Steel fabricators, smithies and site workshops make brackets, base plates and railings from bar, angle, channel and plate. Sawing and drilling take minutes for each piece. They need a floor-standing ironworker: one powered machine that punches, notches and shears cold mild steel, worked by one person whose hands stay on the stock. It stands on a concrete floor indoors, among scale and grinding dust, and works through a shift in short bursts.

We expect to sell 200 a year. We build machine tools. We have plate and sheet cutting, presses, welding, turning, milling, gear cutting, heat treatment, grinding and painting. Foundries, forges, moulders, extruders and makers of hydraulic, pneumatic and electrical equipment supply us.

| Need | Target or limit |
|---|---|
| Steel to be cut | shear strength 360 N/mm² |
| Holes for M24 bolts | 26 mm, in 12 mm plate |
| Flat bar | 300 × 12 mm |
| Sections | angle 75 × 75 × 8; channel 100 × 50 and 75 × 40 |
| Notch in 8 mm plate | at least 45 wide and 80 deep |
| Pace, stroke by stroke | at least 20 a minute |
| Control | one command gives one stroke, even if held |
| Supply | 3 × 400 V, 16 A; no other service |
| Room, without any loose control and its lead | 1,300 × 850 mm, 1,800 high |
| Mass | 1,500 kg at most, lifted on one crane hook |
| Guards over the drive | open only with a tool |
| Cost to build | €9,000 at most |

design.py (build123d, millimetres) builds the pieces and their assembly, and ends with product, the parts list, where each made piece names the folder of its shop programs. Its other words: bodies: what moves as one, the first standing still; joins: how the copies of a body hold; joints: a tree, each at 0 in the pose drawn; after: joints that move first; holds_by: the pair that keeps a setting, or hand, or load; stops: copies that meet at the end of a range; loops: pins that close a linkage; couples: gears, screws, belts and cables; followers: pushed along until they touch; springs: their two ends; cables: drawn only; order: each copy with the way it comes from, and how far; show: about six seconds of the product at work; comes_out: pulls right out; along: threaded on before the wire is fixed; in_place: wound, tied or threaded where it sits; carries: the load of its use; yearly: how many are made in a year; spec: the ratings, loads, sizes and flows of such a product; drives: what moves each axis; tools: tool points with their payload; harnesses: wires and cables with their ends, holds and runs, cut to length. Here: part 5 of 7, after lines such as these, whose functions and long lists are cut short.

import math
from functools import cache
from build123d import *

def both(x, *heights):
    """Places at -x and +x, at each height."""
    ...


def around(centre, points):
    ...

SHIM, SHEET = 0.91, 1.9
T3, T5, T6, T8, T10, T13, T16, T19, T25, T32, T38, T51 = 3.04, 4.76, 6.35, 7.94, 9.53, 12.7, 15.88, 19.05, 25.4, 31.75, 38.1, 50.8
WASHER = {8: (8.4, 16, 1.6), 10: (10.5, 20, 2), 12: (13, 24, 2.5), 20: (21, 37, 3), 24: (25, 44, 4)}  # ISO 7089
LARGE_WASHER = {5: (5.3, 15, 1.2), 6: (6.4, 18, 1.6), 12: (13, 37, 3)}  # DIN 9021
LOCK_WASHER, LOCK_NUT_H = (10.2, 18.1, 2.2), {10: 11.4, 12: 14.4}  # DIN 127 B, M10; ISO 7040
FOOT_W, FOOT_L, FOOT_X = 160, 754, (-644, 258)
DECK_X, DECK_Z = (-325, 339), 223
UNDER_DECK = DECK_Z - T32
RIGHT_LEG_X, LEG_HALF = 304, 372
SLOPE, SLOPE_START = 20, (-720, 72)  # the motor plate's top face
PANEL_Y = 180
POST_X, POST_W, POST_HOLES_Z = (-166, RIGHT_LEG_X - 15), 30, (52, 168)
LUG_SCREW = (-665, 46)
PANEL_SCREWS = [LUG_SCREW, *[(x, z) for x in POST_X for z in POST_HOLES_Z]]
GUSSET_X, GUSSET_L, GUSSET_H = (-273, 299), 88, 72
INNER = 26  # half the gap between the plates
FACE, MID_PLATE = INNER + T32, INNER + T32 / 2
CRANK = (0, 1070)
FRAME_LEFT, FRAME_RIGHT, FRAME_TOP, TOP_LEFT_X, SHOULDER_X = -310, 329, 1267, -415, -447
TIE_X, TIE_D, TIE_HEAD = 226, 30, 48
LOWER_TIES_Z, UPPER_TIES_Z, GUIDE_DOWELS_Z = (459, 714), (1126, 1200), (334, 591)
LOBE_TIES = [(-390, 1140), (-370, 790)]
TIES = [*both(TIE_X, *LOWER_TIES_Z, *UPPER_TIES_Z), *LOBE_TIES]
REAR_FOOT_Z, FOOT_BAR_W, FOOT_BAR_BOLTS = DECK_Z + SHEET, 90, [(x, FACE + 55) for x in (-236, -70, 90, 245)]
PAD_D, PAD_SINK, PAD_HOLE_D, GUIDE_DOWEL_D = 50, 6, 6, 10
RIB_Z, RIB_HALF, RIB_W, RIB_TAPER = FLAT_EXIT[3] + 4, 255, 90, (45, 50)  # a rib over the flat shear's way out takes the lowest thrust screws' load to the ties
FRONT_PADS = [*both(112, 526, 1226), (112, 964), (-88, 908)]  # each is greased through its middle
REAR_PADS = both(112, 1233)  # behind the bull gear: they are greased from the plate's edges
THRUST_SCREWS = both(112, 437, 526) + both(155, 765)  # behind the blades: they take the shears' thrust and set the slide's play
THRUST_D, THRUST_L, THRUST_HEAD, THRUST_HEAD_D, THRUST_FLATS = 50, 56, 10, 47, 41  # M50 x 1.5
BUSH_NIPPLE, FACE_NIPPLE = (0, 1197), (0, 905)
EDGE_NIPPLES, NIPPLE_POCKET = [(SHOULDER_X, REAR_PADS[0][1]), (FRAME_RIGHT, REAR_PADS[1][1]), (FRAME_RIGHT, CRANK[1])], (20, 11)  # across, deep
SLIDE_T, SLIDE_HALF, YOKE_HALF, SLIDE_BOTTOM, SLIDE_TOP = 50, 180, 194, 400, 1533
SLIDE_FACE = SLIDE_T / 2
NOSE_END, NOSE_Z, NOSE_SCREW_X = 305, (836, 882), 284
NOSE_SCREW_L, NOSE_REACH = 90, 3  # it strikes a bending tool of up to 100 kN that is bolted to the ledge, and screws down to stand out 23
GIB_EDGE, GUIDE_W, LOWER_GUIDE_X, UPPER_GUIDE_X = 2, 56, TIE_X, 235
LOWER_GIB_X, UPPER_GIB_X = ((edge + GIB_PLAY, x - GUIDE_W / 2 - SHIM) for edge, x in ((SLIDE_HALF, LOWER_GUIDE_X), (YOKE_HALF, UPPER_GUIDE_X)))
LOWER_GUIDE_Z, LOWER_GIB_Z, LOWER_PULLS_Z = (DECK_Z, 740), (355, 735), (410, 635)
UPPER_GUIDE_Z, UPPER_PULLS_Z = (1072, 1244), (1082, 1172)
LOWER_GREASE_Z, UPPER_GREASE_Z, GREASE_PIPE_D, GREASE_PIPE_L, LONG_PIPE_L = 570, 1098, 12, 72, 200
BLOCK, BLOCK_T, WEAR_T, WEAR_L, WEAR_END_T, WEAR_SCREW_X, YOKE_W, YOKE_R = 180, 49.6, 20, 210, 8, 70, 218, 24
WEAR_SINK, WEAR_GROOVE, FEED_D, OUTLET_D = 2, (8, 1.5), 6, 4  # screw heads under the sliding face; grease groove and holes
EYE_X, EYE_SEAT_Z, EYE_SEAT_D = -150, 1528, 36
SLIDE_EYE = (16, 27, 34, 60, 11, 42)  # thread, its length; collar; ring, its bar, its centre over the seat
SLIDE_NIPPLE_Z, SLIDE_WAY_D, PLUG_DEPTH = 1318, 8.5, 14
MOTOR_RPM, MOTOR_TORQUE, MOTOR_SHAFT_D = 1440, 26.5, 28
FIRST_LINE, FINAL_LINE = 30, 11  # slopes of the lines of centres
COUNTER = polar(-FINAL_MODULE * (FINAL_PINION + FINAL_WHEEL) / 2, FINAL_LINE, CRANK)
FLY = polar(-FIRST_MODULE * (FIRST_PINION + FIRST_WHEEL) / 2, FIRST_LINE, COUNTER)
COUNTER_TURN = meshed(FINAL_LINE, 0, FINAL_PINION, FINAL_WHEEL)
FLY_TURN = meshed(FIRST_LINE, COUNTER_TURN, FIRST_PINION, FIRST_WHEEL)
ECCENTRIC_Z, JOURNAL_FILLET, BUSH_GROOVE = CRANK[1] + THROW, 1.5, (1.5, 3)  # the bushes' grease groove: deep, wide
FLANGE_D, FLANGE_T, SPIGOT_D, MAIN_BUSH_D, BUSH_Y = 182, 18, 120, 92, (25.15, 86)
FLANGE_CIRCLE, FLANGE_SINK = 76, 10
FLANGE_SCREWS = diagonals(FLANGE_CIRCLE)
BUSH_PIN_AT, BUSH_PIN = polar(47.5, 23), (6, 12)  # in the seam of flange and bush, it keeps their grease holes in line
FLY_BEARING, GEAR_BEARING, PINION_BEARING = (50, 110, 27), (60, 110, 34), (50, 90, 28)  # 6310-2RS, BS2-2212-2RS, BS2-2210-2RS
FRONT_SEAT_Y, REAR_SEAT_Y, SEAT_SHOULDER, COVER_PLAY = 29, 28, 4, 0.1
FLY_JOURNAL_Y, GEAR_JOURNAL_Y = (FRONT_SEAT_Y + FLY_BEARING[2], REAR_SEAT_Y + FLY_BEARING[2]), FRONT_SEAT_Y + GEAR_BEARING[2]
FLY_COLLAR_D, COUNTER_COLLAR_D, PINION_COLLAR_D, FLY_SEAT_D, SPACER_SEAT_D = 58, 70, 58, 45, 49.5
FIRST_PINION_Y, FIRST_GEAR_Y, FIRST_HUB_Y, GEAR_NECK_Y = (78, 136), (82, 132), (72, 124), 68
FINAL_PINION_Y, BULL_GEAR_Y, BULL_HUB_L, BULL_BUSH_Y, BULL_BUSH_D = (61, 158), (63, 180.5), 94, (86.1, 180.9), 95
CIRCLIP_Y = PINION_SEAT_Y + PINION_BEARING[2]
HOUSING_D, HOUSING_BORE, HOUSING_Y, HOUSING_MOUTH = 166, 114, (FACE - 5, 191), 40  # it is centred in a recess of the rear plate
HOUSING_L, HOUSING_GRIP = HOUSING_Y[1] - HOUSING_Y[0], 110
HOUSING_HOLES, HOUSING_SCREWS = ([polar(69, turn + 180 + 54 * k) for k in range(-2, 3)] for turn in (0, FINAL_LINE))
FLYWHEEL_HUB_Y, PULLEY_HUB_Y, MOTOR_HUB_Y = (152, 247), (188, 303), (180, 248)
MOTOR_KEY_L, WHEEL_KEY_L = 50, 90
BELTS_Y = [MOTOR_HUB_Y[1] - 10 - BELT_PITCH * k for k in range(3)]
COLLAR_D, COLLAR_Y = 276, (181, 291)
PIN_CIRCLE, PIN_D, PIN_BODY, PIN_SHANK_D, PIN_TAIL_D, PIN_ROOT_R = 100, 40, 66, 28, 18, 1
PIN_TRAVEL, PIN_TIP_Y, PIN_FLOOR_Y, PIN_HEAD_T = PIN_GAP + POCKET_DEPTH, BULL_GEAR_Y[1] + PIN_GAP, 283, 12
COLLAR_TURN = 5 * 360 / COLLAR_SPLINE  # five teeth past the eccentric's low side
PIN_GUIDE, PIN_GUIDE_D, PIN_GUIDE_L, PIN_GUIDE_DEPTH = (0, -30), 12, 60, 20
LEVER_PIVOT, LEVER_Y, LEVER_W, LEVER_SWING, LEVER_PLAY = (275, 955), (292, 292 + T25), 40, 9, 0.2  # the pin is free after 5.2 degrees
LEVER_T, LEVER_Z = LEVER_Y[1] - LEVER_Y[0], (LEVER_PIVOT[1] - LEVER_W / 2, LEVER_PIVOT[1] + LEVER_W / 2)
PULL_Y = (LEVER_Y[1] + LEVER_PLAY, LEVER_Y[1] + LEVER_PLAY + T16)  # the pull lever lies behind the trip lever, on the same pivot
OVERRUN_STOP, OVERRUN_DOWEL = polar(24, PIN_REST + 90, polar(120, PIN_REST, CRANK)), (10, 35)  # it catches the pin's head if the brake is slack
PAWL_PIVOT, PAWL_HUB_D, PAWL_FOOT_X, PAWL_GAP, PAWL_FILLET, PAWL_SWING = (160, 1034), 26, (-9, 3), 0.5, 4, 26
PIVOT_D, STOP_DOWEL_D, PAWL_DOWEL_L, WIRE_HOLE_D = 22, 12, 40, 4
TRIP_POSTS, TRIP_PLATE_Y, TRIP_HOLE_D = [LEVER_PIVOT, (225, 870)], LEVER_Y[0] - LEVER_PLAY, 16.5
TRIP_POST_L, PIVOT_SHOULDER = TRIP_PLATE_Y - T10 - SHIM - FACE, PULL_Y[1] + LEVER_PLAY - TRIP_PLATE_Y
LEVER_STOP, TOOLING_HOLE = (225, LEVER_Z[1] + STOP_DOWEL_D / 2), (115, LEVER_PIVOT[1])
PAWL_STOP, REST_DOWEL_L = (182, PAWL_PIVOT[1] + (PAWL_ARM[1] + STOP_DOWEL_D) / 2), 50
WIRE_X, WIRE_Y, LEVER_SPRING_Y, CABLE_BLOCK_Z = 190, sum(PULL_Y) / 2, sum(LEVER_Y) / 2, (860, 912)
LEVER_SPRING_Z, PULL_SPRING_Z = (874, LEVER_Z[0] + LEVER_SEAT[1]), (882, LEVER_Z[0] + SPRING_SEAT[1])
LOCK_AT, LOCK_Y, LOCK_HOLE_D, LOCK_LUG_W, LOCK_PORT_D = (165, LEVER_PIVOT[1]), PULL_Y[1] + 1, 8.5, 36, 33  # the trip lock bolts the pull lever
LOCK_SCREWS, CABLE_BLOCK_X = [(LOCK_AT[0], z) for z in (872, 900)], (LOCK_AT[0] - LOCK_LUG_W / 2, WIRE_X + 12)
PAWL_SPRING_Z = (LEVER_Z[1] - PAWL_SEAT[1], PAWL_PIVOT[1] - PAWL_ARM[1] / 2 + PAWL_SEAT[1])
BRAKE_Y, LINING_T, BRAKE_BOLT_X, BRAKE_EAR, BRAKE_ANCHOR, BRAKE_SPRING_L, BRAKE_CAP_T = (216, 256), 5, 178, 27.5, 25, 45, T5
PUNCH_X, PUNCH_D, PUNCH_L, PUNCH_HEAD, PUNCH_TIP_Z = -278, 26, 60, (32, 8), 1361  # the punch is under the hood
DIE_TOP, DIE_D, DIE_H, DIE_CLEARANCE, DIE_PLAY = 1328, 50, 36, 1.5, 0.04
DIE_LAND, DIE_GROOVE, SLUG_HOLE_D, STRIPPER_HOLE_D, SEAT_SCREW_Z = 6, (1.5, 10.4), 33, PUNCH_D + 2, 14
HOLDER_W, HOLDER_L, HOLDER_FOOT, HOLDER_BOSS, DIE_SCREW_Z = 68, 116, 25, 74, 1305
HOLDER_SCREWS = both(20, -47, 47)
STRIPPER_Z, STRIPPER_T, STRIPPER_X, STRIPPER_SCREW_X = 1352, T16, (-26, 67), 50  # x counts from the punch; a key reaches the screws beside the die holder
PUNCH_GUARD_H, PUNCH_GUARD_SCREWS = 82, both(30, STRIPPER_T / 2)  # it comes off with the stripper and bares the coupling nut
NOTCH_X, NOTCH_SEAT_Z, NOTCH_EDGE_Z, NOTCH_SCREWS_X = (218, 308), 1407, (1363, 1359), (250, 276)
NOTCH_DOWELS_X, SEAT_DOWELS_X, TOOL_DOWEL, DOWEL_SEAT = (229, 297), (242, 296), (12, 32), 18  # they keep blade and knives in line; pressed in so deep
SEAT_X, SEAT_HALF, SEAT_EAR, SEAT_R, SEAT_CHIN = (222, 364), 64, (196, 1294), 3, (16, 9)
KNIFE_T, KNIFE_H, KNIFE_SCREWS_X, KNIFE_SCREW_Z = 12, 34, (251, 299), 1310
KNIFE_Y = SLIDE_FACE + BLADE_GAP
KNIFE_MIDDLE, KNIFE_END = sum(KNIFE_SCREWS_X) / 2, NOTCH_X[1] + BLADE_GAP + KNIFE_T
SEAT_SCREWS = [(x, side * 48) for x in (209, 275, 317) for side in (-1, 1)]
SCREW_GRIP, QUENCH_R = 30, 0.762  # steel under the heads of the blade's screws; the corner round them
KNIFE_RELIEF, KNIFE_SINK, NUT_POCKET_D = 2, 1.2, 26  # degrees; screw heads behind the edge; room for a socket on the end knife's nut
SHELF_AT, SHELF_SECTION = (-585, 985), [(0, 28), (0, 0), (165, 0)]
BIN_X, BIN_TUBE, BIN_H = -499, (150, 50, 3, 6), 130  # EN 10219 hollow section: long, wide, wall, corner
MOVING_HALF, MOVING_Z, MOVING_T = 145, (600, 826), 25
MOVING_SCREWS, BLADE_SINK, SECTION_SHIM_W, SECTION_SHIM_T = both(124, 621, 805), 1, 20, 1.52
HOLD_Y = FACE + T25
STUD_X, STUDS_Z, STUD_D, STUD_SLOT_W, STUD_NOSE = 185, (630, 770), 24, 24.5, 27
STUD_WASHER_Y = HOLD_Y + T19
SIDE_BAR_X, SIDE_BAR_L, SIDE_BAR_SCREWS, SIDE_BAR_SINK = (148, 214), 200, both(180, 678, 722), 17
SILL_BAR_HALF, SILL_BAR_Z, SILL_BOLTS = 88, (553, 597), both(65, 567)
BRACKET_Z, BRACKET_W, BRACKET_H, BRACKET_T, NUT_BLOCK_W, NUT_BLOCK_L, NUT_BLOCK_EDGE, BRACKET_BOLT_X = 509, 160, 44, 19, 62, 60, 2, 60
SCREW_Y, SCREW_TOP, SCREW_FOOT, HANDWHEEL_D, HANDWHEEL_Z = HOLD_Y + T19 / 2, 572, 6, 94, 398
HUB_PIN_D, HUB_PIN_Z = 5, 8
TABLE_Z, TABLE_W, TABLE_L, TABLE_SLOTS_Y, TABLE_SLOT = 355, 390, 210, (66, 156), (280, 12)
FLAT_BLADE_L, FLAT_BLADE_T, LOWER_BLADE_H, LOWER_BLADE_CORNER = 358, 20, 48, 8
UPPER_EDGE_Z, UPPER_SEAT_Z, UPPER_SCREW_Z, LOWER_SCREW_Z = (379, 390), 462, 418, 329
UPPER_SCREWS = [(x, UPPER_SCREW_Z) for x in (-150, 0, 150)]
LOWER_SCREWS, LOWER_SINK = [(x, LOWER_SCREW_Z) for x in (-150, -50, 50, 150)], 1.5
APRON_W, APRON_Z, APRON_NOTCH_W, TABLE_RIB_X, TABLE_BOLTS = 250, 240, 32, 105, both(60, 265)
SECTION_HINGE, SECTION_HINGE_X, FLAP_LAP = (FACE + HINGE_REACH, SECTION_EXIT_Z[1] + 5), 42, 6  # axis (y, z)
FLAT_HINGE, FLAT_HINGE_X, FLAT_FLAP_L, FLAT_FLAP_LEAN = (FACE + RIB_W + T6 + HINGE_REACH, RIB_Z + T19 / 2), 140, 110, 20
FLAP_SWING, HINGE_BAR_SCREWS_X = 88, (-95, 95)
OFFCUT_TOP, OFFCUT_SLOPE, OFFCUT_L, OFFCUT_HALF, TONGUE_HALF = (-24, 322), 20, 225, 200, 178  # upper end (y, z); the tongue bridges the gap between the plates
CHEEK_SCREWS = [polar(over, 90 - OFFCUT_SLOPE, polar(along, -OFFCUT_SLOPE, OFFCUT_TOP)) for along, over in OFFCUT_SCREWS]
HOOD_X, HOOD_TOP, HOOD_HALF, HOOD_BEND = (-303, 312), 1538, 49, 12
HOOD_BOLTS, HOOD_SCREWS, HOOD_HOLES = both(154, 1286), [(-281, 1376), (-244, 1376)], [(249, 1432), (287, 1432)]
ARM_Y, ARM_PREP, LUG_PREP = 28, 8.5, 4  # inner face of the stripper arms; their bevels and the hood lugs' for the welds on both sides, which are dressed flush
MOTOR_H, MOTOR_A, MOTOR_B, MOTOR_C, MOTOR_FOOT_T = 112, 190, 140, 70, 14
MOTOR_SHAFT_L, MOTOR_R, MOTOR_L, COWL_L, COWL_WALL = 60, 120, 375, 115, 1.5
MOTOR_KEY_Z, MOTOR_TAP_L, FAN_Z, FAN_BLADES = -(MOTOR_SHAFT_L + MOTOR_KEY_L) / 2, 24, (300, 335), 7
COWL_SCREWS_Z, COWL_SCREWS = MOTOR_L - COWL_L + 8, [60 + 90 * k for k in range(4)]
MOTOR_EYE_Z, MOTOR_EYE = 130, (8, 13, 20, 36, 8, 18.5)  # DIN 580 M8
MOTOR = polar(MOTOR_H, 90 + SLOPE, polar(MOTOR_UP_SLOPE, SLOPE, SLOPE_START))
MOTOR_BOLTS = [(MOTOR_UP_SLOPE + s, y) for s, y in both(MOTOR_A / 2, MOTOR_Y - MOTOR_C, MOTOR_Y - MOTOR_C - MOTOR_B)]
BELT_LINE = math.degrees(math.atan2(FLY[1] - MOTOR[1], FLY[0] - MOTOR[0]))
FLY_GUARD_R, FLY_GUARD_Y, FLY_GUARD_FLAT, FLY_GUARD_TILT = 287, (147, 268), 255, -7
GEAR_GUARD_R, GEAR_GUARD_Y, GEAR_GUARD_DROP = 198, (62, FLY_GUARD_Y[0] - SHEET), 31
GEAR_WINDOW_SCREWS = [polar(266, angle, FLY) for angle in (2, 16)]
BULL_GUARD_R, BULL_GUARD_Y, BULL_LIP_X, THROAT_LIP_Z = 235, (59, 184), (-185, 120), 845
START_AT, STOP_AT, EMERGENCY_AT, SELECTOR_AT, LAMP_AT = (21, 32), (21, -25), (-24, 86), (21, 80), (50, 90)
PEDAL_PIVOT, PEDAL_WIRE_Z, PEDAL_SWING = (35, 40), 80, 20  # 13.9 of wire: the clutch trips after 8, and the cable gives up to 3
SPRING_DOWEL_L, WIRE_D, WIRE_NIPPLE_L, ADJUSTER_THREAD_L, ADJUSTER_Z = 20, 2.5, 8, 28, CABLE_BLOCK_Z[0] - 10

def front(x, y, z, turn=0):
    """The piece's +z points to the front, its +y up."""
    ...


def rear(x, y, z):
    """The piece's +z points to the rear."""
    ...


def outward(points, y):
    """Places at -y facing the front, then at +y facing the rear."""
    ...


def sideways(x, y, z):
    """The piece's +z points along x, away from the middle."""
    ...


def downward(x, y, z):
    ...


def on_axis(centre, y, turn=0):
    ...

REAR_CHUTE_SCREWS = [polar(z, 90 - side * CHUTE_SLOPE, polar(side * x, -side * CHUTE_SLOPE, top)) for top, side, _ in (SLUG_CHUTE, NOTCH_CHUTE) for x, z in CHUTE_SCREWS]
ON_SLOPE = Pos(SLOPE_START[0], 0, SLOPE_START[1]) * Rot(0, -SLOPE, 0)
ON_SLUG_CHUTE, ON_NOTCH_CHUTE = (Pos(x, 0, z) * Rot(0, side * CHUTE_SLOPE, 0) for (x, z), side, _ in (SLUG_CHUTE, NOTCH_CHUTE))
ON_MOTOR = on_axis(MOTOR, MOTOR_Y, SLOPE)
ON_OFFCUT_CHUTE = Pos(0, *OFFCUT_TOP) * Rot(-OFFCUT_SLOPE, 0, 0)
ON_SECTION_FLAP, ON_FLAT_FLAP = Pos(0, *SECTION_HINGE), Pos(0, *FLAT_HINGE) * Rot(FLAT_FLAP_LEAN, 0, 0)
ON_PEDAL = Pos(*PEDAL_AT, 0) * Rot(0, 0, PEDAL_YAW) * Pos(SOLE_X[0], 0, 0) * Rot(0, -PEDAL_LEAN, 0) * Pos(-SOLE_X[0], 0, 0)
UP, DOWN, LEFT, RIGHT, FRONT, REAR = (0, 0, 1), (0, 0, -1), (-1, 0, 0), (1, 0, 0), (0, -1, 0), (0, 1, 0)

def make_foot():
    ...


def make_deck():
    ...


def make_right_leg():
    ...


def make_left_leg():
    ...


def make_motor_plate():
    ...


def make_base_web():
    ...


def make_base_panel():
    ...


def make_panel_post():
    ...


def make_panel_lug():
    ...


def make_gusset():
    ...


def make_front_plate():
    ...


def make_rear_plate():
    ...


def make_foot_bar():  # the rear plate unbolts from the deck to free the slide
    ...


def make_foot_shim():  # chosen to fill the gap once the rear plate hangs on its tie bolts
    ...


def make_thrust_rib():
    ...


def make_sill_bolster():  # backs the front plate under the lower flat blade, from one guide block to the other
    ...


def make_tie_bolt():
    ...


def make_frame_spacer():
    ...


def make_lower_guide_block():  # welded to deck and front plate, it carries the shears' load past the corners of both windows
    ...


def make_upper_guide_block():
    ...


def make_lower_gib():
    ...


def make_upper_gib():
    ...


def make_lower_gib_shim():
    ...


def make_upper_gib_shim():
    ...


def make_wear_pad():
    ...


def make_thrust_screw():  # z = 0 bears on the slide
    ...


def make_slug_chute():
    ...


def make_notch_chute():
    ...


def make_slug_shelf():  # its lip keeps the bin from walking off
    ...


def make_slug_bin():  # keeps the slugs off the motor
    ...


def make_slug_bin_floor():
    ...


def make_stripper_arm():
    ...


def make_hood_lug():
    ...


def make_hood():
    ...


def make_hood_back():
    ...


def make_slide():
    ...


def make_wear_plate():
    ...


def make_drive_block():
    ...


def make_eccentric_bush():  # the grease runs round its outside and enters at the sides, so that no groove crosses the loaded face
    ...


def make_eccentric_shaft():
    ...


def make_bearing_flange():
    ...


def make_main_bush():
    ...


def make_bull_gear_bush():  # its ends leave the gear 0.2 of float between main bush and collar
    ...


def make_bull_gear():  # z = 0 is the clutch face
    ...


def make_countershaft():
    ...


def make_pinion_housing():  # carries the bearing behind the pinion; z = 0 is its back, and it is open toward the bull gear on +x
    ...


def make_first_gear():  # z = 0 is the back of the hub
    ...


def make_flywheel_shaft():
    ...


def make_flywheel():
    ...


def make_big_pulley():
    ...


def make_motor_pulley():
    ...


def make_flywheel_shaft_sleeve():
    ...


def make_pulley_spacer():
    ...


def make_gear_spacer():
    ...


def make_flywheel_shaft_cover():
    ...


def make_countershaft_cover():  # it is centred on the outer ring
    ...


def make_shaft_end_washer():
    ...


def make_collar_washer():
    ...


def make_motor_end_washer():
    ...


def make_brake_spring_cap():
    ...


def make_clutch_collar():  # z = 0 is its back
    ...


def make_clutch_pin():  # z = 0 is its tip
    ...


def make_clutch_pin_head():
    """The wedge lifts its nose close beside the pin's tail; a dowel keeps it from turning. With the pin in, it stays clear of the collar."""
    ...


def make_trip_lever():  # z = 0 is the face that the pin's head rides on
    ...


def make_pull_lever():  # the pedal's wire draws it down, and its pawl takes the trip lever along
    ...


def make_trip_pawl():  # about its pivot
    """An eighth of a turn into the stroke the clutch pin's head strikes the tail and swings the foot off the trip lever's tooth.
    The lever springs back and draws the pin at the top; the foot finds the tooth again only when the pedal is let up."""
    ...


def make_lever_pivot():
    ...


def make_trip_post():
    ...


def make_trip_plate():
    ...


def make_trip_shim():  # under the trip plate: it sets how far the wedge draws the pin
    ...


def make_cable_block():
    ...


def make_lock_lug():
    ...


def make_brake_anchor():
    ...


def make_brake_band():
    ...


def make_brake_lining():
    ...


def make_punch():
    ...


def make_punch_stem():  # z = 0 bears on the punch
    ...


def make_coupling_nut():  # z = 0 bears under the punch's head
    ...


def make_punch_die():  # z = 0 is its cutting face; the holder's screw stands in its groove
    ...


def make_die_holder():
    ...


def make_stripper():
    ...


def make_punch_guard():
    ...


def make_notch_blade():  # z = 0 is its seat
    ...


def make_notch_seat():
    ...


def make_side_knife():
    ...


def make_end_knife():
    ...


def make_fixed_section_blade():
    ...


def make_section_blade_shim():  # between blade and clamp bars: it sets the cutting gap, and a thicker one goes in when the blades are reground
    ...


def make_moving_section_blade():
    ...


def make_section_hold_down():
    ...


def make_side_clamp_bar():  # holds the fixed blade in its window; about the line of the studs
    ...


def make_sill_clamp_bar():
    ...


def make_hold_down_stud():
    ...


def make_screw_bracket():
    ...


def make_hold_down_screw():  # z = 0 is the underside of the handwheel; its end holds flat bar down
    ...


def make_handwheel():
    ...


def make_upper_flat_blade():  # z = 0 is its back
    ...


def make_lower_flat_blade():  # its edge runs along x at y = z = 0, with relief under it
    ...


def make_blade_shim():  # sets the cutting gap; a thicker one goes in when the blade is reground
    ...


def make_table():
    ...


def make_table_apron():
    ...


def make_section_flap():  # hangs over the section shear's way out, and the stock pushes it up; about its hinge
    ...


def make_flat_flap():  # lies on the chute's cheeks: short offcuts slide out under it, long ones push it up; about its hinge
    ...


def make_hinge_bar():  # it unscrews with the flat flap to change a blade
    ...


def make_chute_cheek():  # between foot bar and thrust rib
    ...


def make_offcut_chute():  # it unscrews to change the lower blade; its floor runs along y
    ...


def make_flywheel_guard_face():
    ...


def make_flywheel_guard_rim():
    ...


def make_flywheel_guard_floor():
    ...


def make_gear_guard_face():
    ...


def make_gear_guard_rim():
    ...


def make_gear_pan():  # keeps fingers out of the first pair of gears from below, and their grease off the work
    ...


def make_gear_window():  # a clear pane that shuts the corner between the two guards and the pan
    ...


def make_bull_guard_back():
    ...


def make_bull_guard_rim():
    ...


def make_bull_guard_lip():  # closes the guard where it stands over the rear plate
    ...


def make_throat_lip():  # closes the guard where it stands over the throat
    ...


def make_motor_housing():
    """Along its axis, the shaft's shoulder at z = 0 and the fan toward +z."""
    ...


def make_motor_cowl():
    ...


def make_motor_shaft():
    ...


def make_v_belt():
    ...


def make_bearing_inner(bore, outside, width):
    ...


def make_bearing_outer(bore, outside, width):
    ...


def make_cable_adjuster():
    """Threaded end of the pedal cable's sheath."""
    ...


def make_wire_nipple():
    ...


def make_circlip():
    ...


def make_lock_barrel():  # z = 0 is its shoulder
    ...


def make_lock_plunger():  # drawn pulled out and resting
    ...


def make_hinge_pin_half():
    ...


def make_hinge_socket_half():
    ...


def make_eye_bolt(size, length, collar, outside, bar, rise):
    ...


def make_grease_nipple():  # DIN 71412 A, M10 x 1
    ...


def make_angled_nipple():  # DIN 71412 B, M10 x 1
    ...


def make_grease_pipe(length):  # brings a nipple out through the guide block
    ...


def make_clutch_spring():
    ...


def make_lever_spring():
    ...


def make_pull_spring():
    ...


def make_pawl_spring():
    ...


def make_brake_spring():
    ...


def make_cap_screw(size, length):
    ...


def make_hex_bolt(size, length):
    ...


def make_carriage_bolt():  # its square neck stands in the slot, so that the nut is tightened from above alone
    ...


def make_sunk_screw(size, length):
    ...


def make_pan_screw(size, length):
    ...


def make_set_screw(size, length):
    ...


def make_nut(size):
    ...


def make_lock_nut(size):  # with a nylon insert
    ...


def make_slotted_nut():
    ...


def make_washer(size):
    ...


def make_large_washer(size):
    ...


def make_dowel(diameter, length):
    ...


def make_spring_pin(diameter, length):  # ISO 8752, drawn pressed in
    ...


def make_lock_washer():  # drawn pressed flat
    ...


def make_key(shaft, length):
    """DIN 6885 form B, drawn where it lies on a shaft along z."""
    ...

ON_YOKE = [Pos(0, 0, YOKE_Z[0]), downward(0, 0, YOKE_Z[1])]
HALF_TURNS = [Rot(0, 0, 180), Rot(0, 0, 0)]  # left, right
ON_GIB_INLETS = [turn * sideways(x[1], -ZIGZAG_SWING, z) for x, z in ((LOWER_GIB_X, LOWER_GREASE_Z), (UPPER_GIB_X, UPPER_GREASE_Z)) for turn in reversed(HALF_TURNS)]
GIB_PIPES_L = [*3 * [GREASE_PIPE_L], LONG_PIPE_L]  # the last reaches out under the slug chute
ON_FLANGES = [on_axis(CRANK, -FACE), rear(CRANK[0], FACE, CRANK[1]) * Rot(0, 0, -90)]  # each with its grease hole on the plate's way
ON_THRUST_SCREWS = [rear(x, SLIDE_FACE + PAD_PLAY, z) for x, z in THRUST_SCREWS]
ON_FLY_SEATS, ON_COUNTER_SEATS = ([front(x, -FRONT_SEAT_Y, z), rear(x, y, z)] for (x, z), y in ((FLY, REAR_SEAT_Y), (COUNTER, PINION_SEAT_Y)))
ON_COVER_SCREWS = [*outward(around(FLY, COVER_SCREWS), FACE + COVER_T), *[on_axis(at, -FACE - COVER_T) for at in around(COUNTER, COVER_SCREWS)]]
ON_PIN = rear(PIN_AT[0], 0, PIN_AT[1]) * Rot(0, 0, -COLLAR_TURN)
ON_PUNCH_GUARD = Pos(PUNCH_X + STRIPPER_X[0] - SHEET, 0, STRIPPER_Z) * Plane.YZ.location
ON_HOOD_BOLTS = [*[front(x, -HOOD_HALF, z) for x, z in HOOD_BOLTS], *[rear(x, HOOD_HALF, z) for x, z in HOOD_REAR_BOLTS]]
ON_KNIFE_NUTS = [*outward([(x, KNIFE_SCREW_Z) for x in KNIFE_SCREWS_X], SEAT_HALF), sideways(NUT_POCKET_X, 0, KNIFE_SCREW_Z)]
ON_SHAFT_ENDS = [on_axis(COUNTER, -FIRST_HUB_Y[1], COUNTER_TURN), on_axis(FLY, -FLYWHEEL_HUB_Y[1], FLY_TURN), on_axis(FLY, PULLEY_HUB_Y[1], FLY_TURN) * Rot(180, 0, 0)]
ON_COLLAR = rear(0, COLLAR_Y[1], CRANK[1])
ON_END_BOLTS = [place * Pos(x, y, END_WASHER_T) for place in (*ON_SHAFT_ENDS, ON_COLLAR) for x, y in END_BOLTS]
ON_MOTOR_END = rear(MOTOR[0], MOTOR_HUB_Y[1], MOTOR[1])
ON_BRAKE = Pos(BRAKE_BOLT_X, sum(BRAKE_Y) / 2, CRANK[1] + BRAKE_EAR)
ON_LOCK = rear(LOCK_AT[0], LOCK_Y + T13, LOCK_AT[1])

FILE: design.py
FLAP_HINGES = [(ON_SECTION_FLAP, SECTION_HINGE_X), (ON_FLAT_FLAP, FLAT_HINGE_X)]  # the pins of each pair point apart, so that the flap can't be slid off
ON_PIVOT = ON_PEDAL * on_axis(PEDAL_PIVOT, 0)
ON_PEDAL_WIRE = ON_PEDAL * Pos(0, 0, PEDAL_WIRE_Z) * Rot(0, 90, 0)
OPERATORS = [START_AT, STOP_AT, EMERGENCY_AT, SELECTOR_AT]

if __name__ == "__main__":
    assembly = Compound(children=[
        Pos(0, 0, UNDER_DECK) * make_deck(),  # Deck-1
        *[Pos(x, 0, 0) * make_foot() for x in FOOT_X],  # Foot
        Pos(RIGHT_LEG_X, 0, T25) * Plane.YZ.location * make_right_leg(),  # Right leg-1
        front(SLOPE_START[0], 0, T25) * make_left_leg(),  # Left leg-1
        ON_SLOPE * make_motor_plate(),  # Motor plate-1
        front(0, T13 / 2, 0) * make_base_web(),  # Base web-1
        *[front(x, y, 0) * make_panel_post() for y in (T10 - PANEL_Y, PANEL_Y) for x in POST_X],  # Panel post
        *[on_axis(LUG_SCREW, y) * make_panel_lug() for y in (T10 - PANEL_Y, PANEL_Y)],  # Panel lug
        *[front(0, y, 0) * make_base_panel() for y in (-PANEL_Y, PANEL_Y + SHEET)],  # Base panel
        *[place * make_pan_screw(6, 10) for place in outward(PANEL_SCREWS, PANEL_Y + SHEET)],  # Panel screw

        front(0, -INNER, 0) * make_front_plate(),  # Front plate-1
        front(0, FACE, 0) * make_rear_plate(),  # Rear plate-1
        Pos(0, 0, REAR_FOOT_Z) * make_foot_bar(),  # Foot bar-1
        Pos(0, 0, DECK_Z) * make_foot_shim(),  # Foot shim-1
        Pos(0, FACE, RIB_Z) * make_thrust_rib(),  # Thrust rib-1
        front(0, T38 - INNER, DECK_Z) * make_sill_bolster(),  # Sill bolster-1
        *[Plane((x, -FACE, DECK_Z), FRONT, LEFT).location * make_gusset() for x in GUSSET_X],  # Gusset
        *[Plane((x, FACE, REAR_FOOT_Z + T25), REAR, RIGHT).location * make_gusset() for x in GUSSET_X],  # Gusset
        *[Pos(x, y, REAR_FOOT_Z + T25) * make_hex_bolt(16, 55) for x, y in FOOT_BAR_BOLTS],  # Foot bar bolt
        *[front(x, -FACE, z) * make_tie_bolt() for x, z in TIES],  # Tie bolt
        *[rear(x, FACE, z) * make_washer(24) for x, z in TIES],  # Tie washer
        *[rear(x, FACE + WASHER[24][2], z) * make_nut(24) for x, z in TIES],  # Tie nut
        *[front(x, 0, z) * make_frame_spacer() for x, z in LOBE_TIES],  # Frame spacer
        *[turn * front(LOWER_GUIDE_X, 0, LOWER_GUIDE_Z[0]) * make_lower_guide_block() for turn in HALF_TURNS],  # Lower guide block
        *[turn * front(UPPER_GUIDE_X, 0, UPPER_GUIDE_Z[0]) * make_upper_guide_block() for turn in HALF_TURNS],  # Upper guide block
        *[rear(x, -FACE - 1, z) * make_dowel(GUIDE_DOWEL_D, 60) for x, z in both(TIE_X, *GUIDE_DOWELS_Z)],  # Guide dowel
        *[turn * front(LOWER_GIB_X[0], 0, LOWER_GIB_Z[0]) * make_lower_gib() for turn in HALF_TURNS],  # Lower gib
        *[turn * front(UPPER_GIB_X[0], 0, UPPER_GUIDE_Z[0]) * make_upper_gib() for turn in HALF_TURNS],  # Upper gib
        *[turn * front(LOWER_GIB_X[1], 0, LOWER_GIB_Z[0]) * Plane.YZ.location * make_lower_gib_shim() for turn in HALF_TURNS],  # Lower gib shim
        *[turn * front(UPPER_GIB_X[1], 0, UPPER_GUIDE_Z[0]) * Plane.YZ.location * make_upper_gib_shim() for turn in HALF_TURNS],  # Upper gib shim
        *[turn * sideways(x + GUIDE_W / 2, 0, z) * make_cap_screw(8, 65) for x, zs in ((LOWER_GUIDE_X, LOWER_PULLS_Z), (UPPER_GUIDE_X, UPPER_PULLS_Z)) for turn in HALF_TURNS for z in zs],  # Gib screw
        *[place * make_grease_pipe(GREASE_PIPE_L) for place in ON_GIB_INLETS[:-1]],  # Gib grease pipe
        ON_GIB_INLETS[-1] * make_grease_pipe(LONG_PIPE_L),  # Long grease pipe-1
        *[place * Pos(0, 0, length) * make_grease_nipple() for place, length in zip(ON_GIB_INLETS, GIB_PIPES_L)],  # Gib grease nipple
        *[front(x, -INNER, z) * make_wear_pad() for x, z in FRONT_PADS],  # Wear pad
        *[rear(x, INNER, z) * make_wear_pad() for x, z in REAR_PADS],  # Wear pad
        *[place * make_thrust_screw() for place in ON_THRUST_SCREWS],  # Thrust screw
        *[rear(x, FACE, z) * make_slotted_nut() for x, z in THRUST_SCREWS],  # Thrust lock nut
        *[place * Pos(0, 0, THRUST_L) * make_grease_nipple() for place in ON_THRUST_SCREWS],  # Thrust grease nipple
        *[front(x, -FACE, z) * make_grease_nipple() for x, z in (*FRONT_PADS, BUSH_NIPPLE)],  # Frame grease nipple
        *[sideways(x, MID_PLATE, z) * Pos(0, 0, -NIPPLE_POCKET[1]) * make_grease_nipple() for x, z in EDGE_NIPPLES],  # Frame grease nipple
        on_axis(FACE_NIPPLE, -FACE) * make_angled_nipple(),  # Angled grease nipple-1
        ON_SLUG_CHUTE * make_slug_chute(),  # Slug chute-1
        Pos(SHELF_AT[0], 0, SHELF_AT[1]) * make_slug_shelf(),  # Slug shelf-1
        Pos(BIN_X, 0, SHELF_AT[1] + T5) * make_slug_bin_floor(),  # Slug bin floor-1
        Pos(BIN_X, 0, SHELF_AT[1] + T5 + T3) * make_slug_bin(),  # Slug bin-1
        ON_NOTCH_CHUTE * make_notch_chute(),  # Notch chute-1
        *[rear(x, FACE, z) * make_cap_screw(6, 40) for x, z in REAR_CHUTE_SCREWS],  # Chute screw
        *[front(0, y, 0) * make_stripper_arm() for y in (-ARM_Y, ARM_Y + T19)],  # Stripper arm
        *[front(HOOD_BOLTS[1][0], y, FRAME_TOP) * make_hood_lug() for y in (T10 - ARM_Y - T19, ARM_Y + T19)],  # Hood lug
        Pos(0, 0, 0) * make_hood(),  # Hood-1
        Pos(0, HOOD_HALF, 0) * make_hood_back(),  # Hood back-1
        *[place * make_large_washer(12) for place in ON_HOOD_BOLTS],  # Hood washer
        *[place * Pos(0, 0, LARGE_WASHER[12][2]) * make_hex_bolt(12, 20) for place in ON_HOOD_BOLTS],  # Hood bolt
        *[place * make_cap_screw(6, 12) for place in outward(HOOD_SCREWS, HOOD_HALF)],  # Hood screw

        front(0, 0, 0) * make_slide(),  # Slide-1
        *[place * make_wear_plate() for place in ON_YOKE],  # Wear plate
        *[place * Pos(x, 0, WEAR_T - WEAR_SINK) * make_sunk_screw(8, 30) for place in ON_YOKE for x in (-WEAR_SCREW_X, WEAR_SCREW_X)],  # Wear plate screw
        Pos(EYE_X, 0, EYE_SEAT_Z) * make_eye_bolt(*SLIDE_EYE),  # Lifting eye-1
        *[Pos(0, y, z - 2) * make_set_screw(10, 10) for y, z in ((0, SLIDE_TOP), (-MID_PLATE, FRAME_TOP))],  # Grease way plug
        front(0, -SLIDE_FACE, SLIDE_NIPPLE_Z) * make_grease_nipple(),  # Slide grease nipple-1
        Pos(NOSE_SCREW_X, 0, NOSE_Z[1]) * make_washer(20),  # Nose washer-1
        Pos(NOSE_SCREW_X, 0, NOSE_Z[1] + WASHER[20][2]) * make_nut(20),  # Nose lock nut-1
        Pos(NOSE_SCREW_X, 0, NOSE_Z[0] - NOSE_REACH + NOSE_SCREW_L) * make_hex_bolt(20, NOSE_SCREW_L),  # Nose screw-1
        front(0, 0, ECCENTRIC_Z) * make_drive_block(),  # Drive block-1
        front(0, 0, ECCENTRIC_Z) * make_eccentric_bush(),  # Eccentric bush-1
        on_axis(CRANK, 0) * make_eccentric_shaft(),  # Eccentric shaft-1
        on_axis(CRANK, -BUSH_Y[1]) * make_grease_nipple(),  # Shaft grease nipple-1
        *[place * make_bearing_flange() for place in ON_FLANGES],  # Bearing flange
        *[place * Pos(0, 0, BUSH_Y[0] - FACE) * make_main_bush() for place in ON_FLANGES],  # Main bush
        *[place * Pos(*BUSH_PIN_AT, FLANGE_T) * make_spring_pin(*BUSH_PIN) for place in ON_FLANGES],  # Bush pin
        *[place * make_cap_screw(12, 35) for place in outward(around(CRANK, FLANGE_SCREWS), FACE + FLANGE_T - FLANGE_SINK)],  # Flange screw

        on_axis(FLY, 0, FLY_TURN) * make_flywheel_shaft(),  # Flywheel shaft-1
        *[place * make_bearing_inner(*FLY_BEARING) for place in ON_FLY_SEATS],  # Ball bearing inner
        *[place * make_bearing_outer(*FLY_BEARING) for place in ON_FLY_SEATS],  # Ball bearing outer
        on_axis(FLY, REAR_SEAT_Y) * make_flywheel_shaft_sleeve(),  # Flywheel shaft sleeve-1
        *[place * make_flywheel_shaft_cover() for place in outward([FLY], FACE)],  # Flywheel shaft cover
        on_axis(FLY, PULLEY_HUB_Y[0]) * make_pulley_spacer(),  # Pulley spacer-1
        on_axis(FLY, PULLEY_HUB_Y[1], FLY_TURN) * make_big_pulley(),  # Big pulley-1
        on_axis(FLY, PULLEY_HUB_Y[1], FLY_TURN) * make_key(FLY_SEAT_D, WHEEL_KEY_L),  # Pulley key-1
        on_axis(FLY, -FLYWHEEL_HUB_Y[0], FLY_TURN) * make_flywheel(),  # Flywheel-1
        on_axis(FLY, WHEEL_KEY_L - FLYWHEEL_HUB_Y[1], FLY_TURN) * make_key(FLY_SEAT_D, WHEEL_KEY_L),  # Flywheel key-1
        on_axis(COUNTER, 0, COUNTER_TURN) * make_countershaft(),  # Countershaft-1
        ON_COUNTER_SEATS[0] * make_bearing_inner(*GEAR_BEARING),  # Roller bearing inner-1
        ON_COUNTER_SEATS[0] * make_bearing_outer(*GEAR_BEARING),  # Roller bearing outer-1
        ON_COUNTER_SEATS[1] * make_bearing_inner(*PINION_BEARING),  # Pinion bearing inner-1
        ON_COUNTER_SEATS[1] * make_bearing_outer(*PINION_BEARING),  # Pinion bearing outer-1
        rear(COUNTER[0], CIRCLIP_Y, COUNTER[1]) * make_circlip(),  # Pinion circlip-1
        on_axis(COUNTER, HOUSING_Y[1], FINAL_LINE) * make_pinion_housing(),  # Pinion housing-1
        *[rear(x, HOUSING_Y[0] + HOUSING_GRIP, z) * make_cap_screw(12, 130) for x, z in around(COUNTER, HOUSING_SCREWS)],  # Housing screw
        on_axis(COUNTER, -FACE) * make_countershaft_cover(),  # Countershaft cover-1
        *[place * make_cap_screw(8, 25) for place in ON_COVER_SCREWS],  # Cover screw
        on_axis(COUNTER, -GEAR_JOURNAL_Y) * make_gear_spacer(),  # Gear spacer-1
        on_axis(COUNTER, -FIRST_HUB_Y[0], COUNTER_TURN) * make_first_gear(),  # First gear-1
        *[place * make_shaft_end_washer() for place in ON_SHAFT_ENDS],  # Shaft end washer
        *[place * make_lock_washer() for place in ON_END_BOLTS],  # Lock washer
        *[place * Pos(0, 0, LOCK_WASHER[2]) * make_hex_bolt(10, 25) for place in ON_END_BOLTS],  # Shaft end bolt
        on_axis(CRANK, BULL_GEAR_Y[1]) * make_bull_gear(),  # Bull gear-1
        on_axis(CRANK, BULL_BUSH_Y[1]) * make_bull_gear_bush(),  # Bull gear bush-1

        on_axis(CRANK, COLLAR_Y[1], COLLAR_TURN) * make_clutch_collar(),  # Clutch collar-1
        ON_COLLAR * make_collar_washer(),  # Collar washer-1
        ON_PIN * Pos(0, 0, PIN_TIP_Y) * make_clutch_pin(),  # Clutch pin-1
        ON_PIN * Pos(0, 0, LEVER_Y[1]) * make_clutch_pin_head(),  # Clutch pin head-1
        ON_PIN * Pos(0, 0, LEVER_Y[1] + PIN_HEAD_T) * make_lock_nut(12),  # Clutch pin nut-1
        ON_PIN * Pos(*PIN_GUIDE, COLLAR_Y[1] - PIN_GUIDE_DEPTH) * make_dowel(PIN_GUIDE_D, PIN_GUIDE_L),  # Clutch dowel-1
        ON_PIN * Pos(0, 0, PIN_TIP_Y + PIN_BODY) * make_clutch_spring(),  # Clutch spring-1
        *[rear(x, FACE, z) * make_trip_post() for x, z in TRIP_POSTS],  # Trip post
        *[rear(x, FACE + TRIP_POST_L, z) * make_trip_shim() for x, z in TRIP_POSTS],  # Trip shim
        front(0, TRIP_PLATE_Y, 0) * make_trip_plate(),  # Trip plate-1
        rear(TRIP_POSTS[1][0], TRIP_PLATE_Y, TRIP_POSTS[1][1]) * make_hex_bolt(16, 35),  # Trip plate bolt-1
        front(0, LEVER_Y[1], 0) * make_trip_lever(),  # Trip lever-1
        on_axis(OVERRUN_STOP, LEVER_Y[0] + 1 + OVERRUN_DOWEL[1]) * make_dowel(*OVERRUN_DOWEL),  # Overrun dowel-1
        front(0, PULL_Y[1], 0) * make_pull_lever(),  # Pull lever-1
        on_axis(PAWL_PIVOT, LEVER_Y[1]) * make_trip_pawl(),  # Trip pawl-1
        on_axis(PAWL_PIVOT, PULL_Y[1]) * make_dowel(STOP_DOWEL_D, PAWL_DOWEL_L),  # Pawl dowel-1
        rear(LEVER_PIVOT[0], PULL_Y[1] + LEVER_PLAY, LEVER_PIVOT[1]) * make_lever_pivot(),  # Lever pivot-1
        on_axis(LEVER_STOP, TRIP_PLATE_Y - T10 + REST_DOWEL_L) * make_dowel(STOP_DOWEL_D, REST_DOWEL_L),  # Rest dowel-1
        on_axis(PAWL_STOP, PULL_Y[1]) * make_dowel(STOP_DOWEL_D, PAWL_DOWEL_L),  # Stop dowel-1
        Pos(0, 0, 0) * make_cable_block(),  # Cable block-1
        front(0, LOCK_Y + T13, 0) * make_lock_lug(),  # Lock lug-1
        *[rear(x, LOCK_Y + T13, z) * make_cap_screw(8, 25) for x, z in LOCK_SCREWS],  # Lock lug screw
        ON_LOCK * make_lock_barrel(),  # Trip lock barrel-1
        ON_LOCK * make_lock_plunger(),  # Trip lock plunger-1
        Pos(WIRE_X, LEVER_SPRING_Y, LEVER_SPRING_Z[0]) * make_lever_spring(),  # Lever spring-1
        Pos(WIRE_X, WIRE_Y, PULL_SPRING_Z[0]) * make_pull_spring(),  # Pull spring-1
        Pos(WIRE_X, LEVER_SPRING_Y, PAWL_SPRING_Z[0]) * make_pawl_spring(),  # Pawl spring-1
        downward(WIRE_X, WIRE_Y, ADJUSTER_Z) * make_cable_adjuster(),  # Cable adjuster-1
        downward(WIRE_X, WIRE_Y, CABLE_BLOCK_Z[0]) * make_nut(8),  # Adjuster nut-1
        Pos(WIRE_X, WIRE_Y, LEVER_Z[1]) * Rot(0, 0, 90) * make_wire_nipple(),  # Wire nipple-1
        on_axis(CRANK, sum(BRAKE_Y) / 2) * make_brake_band(),  # Brake band-1
        on_axis(CRANK, sum(BRAKE_Y) / 2) * make_brake_lining(),  # Brake lining-1
        ON_BRAKE * Pos(0, 0, -2 * BRAKE_EAR) * make_brake_anchor(),  # Brake anchor-1
        ON_BRAKE * downward(0, 0, -2 * BRAKE_EAR - BRAKE_ANCHOR) * make_hex_bolt(10, 150),  # Brake bolt-1

        ON_BRAKE * Pos(0, 0, T5 - 2 * BRAKE_EAR) * make_nut(10),  # Brake band nut-1
        ON_BRAKE * make_brake_spring(),  # Brake spring-1
        ON_BRAKE * Pos(0, 0, BRAKE_SPRING_L) * make_brake_spring_cap(),  # Brake spring cap-1
        ON_BRAKE * Pos(0, 0, BRAKE_SPRING_L + BRAKE_CAP_T) * make_lock_nut(10),  # Brake setting nut-1

        Pos(PUNCH_X, 0, PUNCH_TIP_Z) * make_punch(),  # Punch-1
        Pos(PUNCH_X, 0, PUNCH_TIP_Z + PUNCH_L) * make_punch_stem(),  # Punch stem-1
        Pos(PUNCH_X, 0, PUNCH_TIP_Z + PUNCH_L - PUNCH_HEAD[1]) * Rot(0, 0, 30) * make_coupling_nut(),  # Coupling nut-1
        Pos(PUNCH_X, 0, DIE_TOP) * make_punch_die(),  # Punch die-1
        Pos(PUNCH_X, 0, FRAME_TOP) * make_die_holder(),  # Die holder-1
        front(PUNCH_X, DIE_GROOVE[0] - DIE_D / 2 - 16, DIE_SCREW_Z) * make_cap_screw(10, 16),  # Die screw-1
        *[Pos(x, y, FRAME_TOP + SEAT_SCREW_Z) * make_cap_screw(10, 30) for x, y in around((PUNCH_X, 0), HOLDER_SCREWS) + SEAT_SCREWS],  # Tool seat screw
        Pos(PUNCH_X, 0, STRIPPER_Z) * make_stripper(),  # Stripper-1
        *[downward(PUNCH_X + STRIPPER_SCREW_X, side * (ARM_Y + T19 / 2), STRIPPER_Z) * make_sunk_screw(8, 30) for side in (-1, 1)],  # Stripper screw
        ON_PUNCH_GUARD * make_punch_guard(),  # Punch guard-1
        *[ON_PUNCH_GUARD * downward(x, y, 0) * make_pan_screw(5, 8) for x, y in PUNCH_GUARD_SCREWS],  # Punch guard screw
        Pos(NOTCH_X[0], 0, NOTCH_SEAT_Z) * make_notch_blade(),  # Notch blade-1
        *[downward(x, 0, NOTCH_SEAT_Z - SCREW_GRIP) * make_cap_screw(12, 50) for x in NOTCH_SCREWS_X],  # Notch blade screw
        *[downward(x, 0, NOTCH_SEAT_Z + DOWEL_SEAT) * make_dowel(*TOOL_DOWEL) for x in NOTCH_DOWELS_X],  # Tool dowel
        *[Pos(x, -MID_PLATE, FRAME_TOP - DOWEL_SEAT) * make_dowel(*TOOL_DOWEL) for x in SEAT_DOWELS_X],  # Tool dowel
        Pos(0, 0, FRAME_TOP) * make_notch_seat(),  # Notch seat-1
        *[Pos(KNIFE_MIDDLE, 0, DIE_TOP) * turn * Pos(0, KNIFE_Y, 0) * make_side_knife() for turn in HALF_TURNS],  # Side knife
        Pos(KNIFE_END - KNIFE_T, 0, DIE_TOP) * Rot(0, 0, -90) * make_end_knife(),  # End knife-1
        *[place * downward(0, 0, KNIFE_Y + KNIFE_SINK - SEAT_HALF) * make_sunk_screw(10, 50) for place in ON_KNIFE_NUTS],  # Knife screw
        *[place * make_washer(10) for place in ON_KNIFE_NUTS],  # Knife washer
        *[place * Pos(0, 0, WASHER[10][2]) * make_nut(10) for place in ON_KNIFE_NUTS],  # Knife nut

        front(0, -KNIFE_Y, 0) * make_fixed_section_blade(),  # Fixed section blade-1
        front(0, SECTION_SHIM_T - FACE, 0) * make_section_blade_shim(),  # Section blade shim-1
        front(0, MOVING_T - SLIDE_FACE, 0) * make_moving_section_blade(),  # Moving section blade-1
        *[front(x, BLADE_SINK - SLIDE_FACE, z) * make_sunk_screw(12, 45) for x, z in MOVING_SCREWS + UPPER_SCREWS],  # Blade screw
        *[front(0, -FACE, sum(STUDS_Z) / 2) * turn * Pos(STUD_X, 0, 0) * make_side_clamp_bar() for turn in HALF_TURNS],  # Side clamp bar
        *[front(x, SIDE_BAR_SINK - FACE - T25, z) * make_cap_screw(16, 35) for x, z in SIDE_BAR_SCREWS],  # Clamp bar screw
        front(0, -FACE, 0) * make_sill_clamp_bar(),  # Sill clamp bar-1
        *[front(x, -FACE - T13, z) * make_hex_bolt(16, 40) for x, z in SILL_BOLTS],  # Sill bolt
        *[front(x, -FACE, z) * make_hold_down_stud() for x, z in both(STUD_X, *STUDS_Z)],  # Hold down stud
        front(0, -HOLD_Y, 0) * make_section_hold_down(),  # Section hold down-1
        *[front(x, -STUD_WASHER_Y, z) * make_washer(20) for x, z in both(STUD_X, *STUDS_Z)],  # Stud washer
        *[front(x, -STUD_WASHER_Y - WASHER[20][2], z) * make_nut(20) for x, z in both(STUD_X, *STUDS_Z)],  # Stud nut
        front(0, -FACE, BRACKET_Z) * make_screw_bracket(),  # Screw bracket-1
        *[front(x, -FACE - BRACKET_T, z) * make_hex_bolt(12, 40) for x, z in both(BRACKET_BOLT_X, BRACKET_Z)],  # Bracket bolt
        Pos(0, -SCREW_Y, HANDWHEEL_Z) * make_hold_down_screw(),  # Hold down screw-1
        Pos(0, -SCREW_Y, HANDWHEEL_Z) * make_handwheel(),  # Handwheel-1
        Pos(14, -SCREW_Y, HANDWHEEL_Z + HUB_PIN_Z) * Rot(0, 90, 0) * make_spring_pin(HUB_PIN_D, 28),  # Handwheel pin-1

        front(0, FLAT_BLADE_T - SLIDE_FACE, UPPER_SEAT_Z) * make_upper_flat_blade(),  # Upper flat blade-1
        front(0, -KNIFE_Y, TABLE_Z) * make_lower_flat_blade(),  # Lower flat blade-1
        front(0, -KNIFE_Y - FLAT_BLADE_T, 0) * make_blade_shim(),  # Blade shim-1
        *[rear(x, -KNIFE_Y - LOWER_SINK, z) * make_sunk_screw(12, 50) for x, z in LOWER_SCREWS],  # Lower blade screw
        *[front(x, -FACE, z) * make_washer(12) for x, z in LOWER_SCREWS],  # Lower blade washer
        *[front(x, -FACE - WASHER[12][2], z) * make_nut(12) for x, z in LOWER_SCREWS],  # Lower blade nut
        Pos(0, -FACE, TABLE_Z) * make_table(),  # Table-1
        front(0, -FACE, 0) * make_table_apron(),  # Table apron-1
        *[Plane((x, -FACE - T13, TABLE_Z - T13), FRONT, RIGHT).location * make_gusset() for x in (-TABLE_RIB_X, TABLE_RIB_X)],  # Gusset
        *[front(x, -FACE - T13, z) * make_hex_bolt(12, 40) for x, z in TABLE_BOLTS],  # Table bolt
        *[Plane.YZ.offset(x).location * make_chute_cheek() for x in (-OFFCUT_HALF - T6, OFFCUT_HALF)],  # Chute cheek
        ON_OFFCUT_CHUTE * make_offcut_chute(),  # Offcut chute-1
        *[sideways(side * (OFFCUT_HALF - T3), y, z) * downward(0, 0, 0) * make_cap_screw(6, 10) for side in (-1, 1) for y, z in CHEEK_SCREWS],  # Offcut chute screw
        ON_SECTION_FLAP * make_section_flap(),  # Section flap-1
        ON_FLAT_FLAP * make_flat_flap(),  # Flat flap-1
        rear(0, FACE + RIB_W, FLAT_HINGE[1]) * make_hinge_bar(),  # Hinge bar-1
        *[rear(x, FACE + RIB_W + T6, FLAT_HINGE[1]) * make_cap_screw(6, 16) for x in HINGE_BAR_SCREWS_X],  # Hinge bar screw
        *[Pos(place.position) * Rot(0, turn, 0) * Pos(x, 0, 0) * make_hinge_pin_half() for place, x in FLAP_HINGES for turn in (180, 0)],  # Hinge pin half
        *[place * turn * Pos(x, 0, 0) * make_hinge_socket_half() for place, x in FLAP_HINGES for turn in HALF_TURNS],  # Hinge socket half

        ON_MOTOR * make_motor_housing(),  # Motor housing-1
        ON_MOTOR * make_motor_cowl(),  # Motor cowl-1
        ON_MOTOR * make_motor_shaft(),  # Motor shaft-1
        ON_MOTOR * Pos(0, 0, MOTOR_KEY_Z) * make_key(MOTOR_SHAFT_D, MOTOR_KEY_L),  # Motor key-1
        *[ON_MOTOR * Rot(0, 0, angle) * sideways(MOTOR_R, 0, COWL_SCREWS_Z) * make_pan_screw(5, 8) for angle in COWL_SCREWS],  # Cowl screw
        ON_MOTOR * rear(0, MOTOR_R, MOTOR_EYE_Z) * Rot(0, 0, 90) * make_eye_bolt(*MOTOR_EYE),  # Motor eye-1
        *[ON_SLOPE * downward(x, y, -T16) * make_carriage_bolt() for x, y in MOTOR_BOLTS],  # Motor bolt
        *[ON_SLOPE * Pos(x, y, MOTOR_FOOT_T) * make_lock_washer() for x, y in MOTOR_BOLTS],  # Motor lock washer
        *[ON_SLOPE * Pos(x, y, MOTOR_FOOT_T + LOCK_WASHER[2]) * make_nut(10) for x, y in MOTOR_BOLTS],  # Motor nut
        on_axis(MOTOR, MOTOR_HUB_Y[1], SLOPE) * make_motor_pulley(),  # Motor pulley-1
        ON_MOTOR_END * make_motor_end_washer(),  # Motor end washer-1
        ON_MOTOR_END * Pos(0, 0, T5) * make_lock_washer(),  # Lock washer-9
        ON_MOTOR_END * Pos(0, 0, T5 + LOCK_WASHER[2]) * make_hex_bolt(10, 35),  # Motor end bolt-1
        *[on_axis(MOTOR, y, BELT_LINE) * make_v_belt() for y in BELTS_Y],  # V belt

        on_axis(FLY, -FLY_GUARD_Y[1], FLY_GUARD_TILT) * make_flywheel_guard_face(),  # Flywheel guard face-1
        on_axis(FLY, -FLY_GUARD_Y[0], FLY_GUARD_TILT) * make_flywheel_guard_rim(),  # Flywheel guard rim-1
        on_axis(FLY, -FLY_GUARD_Y[0], FLY_GUARD_TILT) * make_flywheel_guard_floor(),  # Flywheel guard floor-1
        on_axis(COUNTER, -GEAR_GUARD_Y[1]) * make_gear_guard_face(),  # Gear guard face-1
        on_axis(COUNTER, -GEAR_GUARD_Y[0]) * make_gear_guard_rim(),  # Gear guard rim-1
        front(0, -FACE, 0) * make_gear_pan(),  # Gear pan-1
        front(0, T6 - GEAR_GUARD_Y[1], 0) * make_gear_window(),  # Gear window-1
        *[rear(x, T6 - GEAR_GUARD_Y[1], z) * make_large_washer(5) for x, z in GEAR_WINDOW_SCREWS],  # Gear window washer
        *[rear(x, T6 - GEAR_GUARD_Y[1] + LARGE_WASHER[5][2], z) * make_pan_screw(5, 16) for x, z in GEAR_WINDOW_SCREWS],  # Gear window screw
        *[front(x, -FLY_GUARD_Y[0], z) * make_nut(5) for x, z in GEAR_WINDOW_SCREWS],  # Gear window nut
        front(0, BULL_GUARD_Y[1], 0) * make_bull_guard_rim(),  # Bull guard rim-1
        front(0, FACE, 0) * make_bull_guard_lip(),  # Bull guard lip-1
        front(0, FACE, 0) * make_throat_lip(),  # Throat lip-1
        front(0, BULL_GUARD_Y[1] + SHEET, 0) * make_bull_guard_back(),  # Bull guard back-1
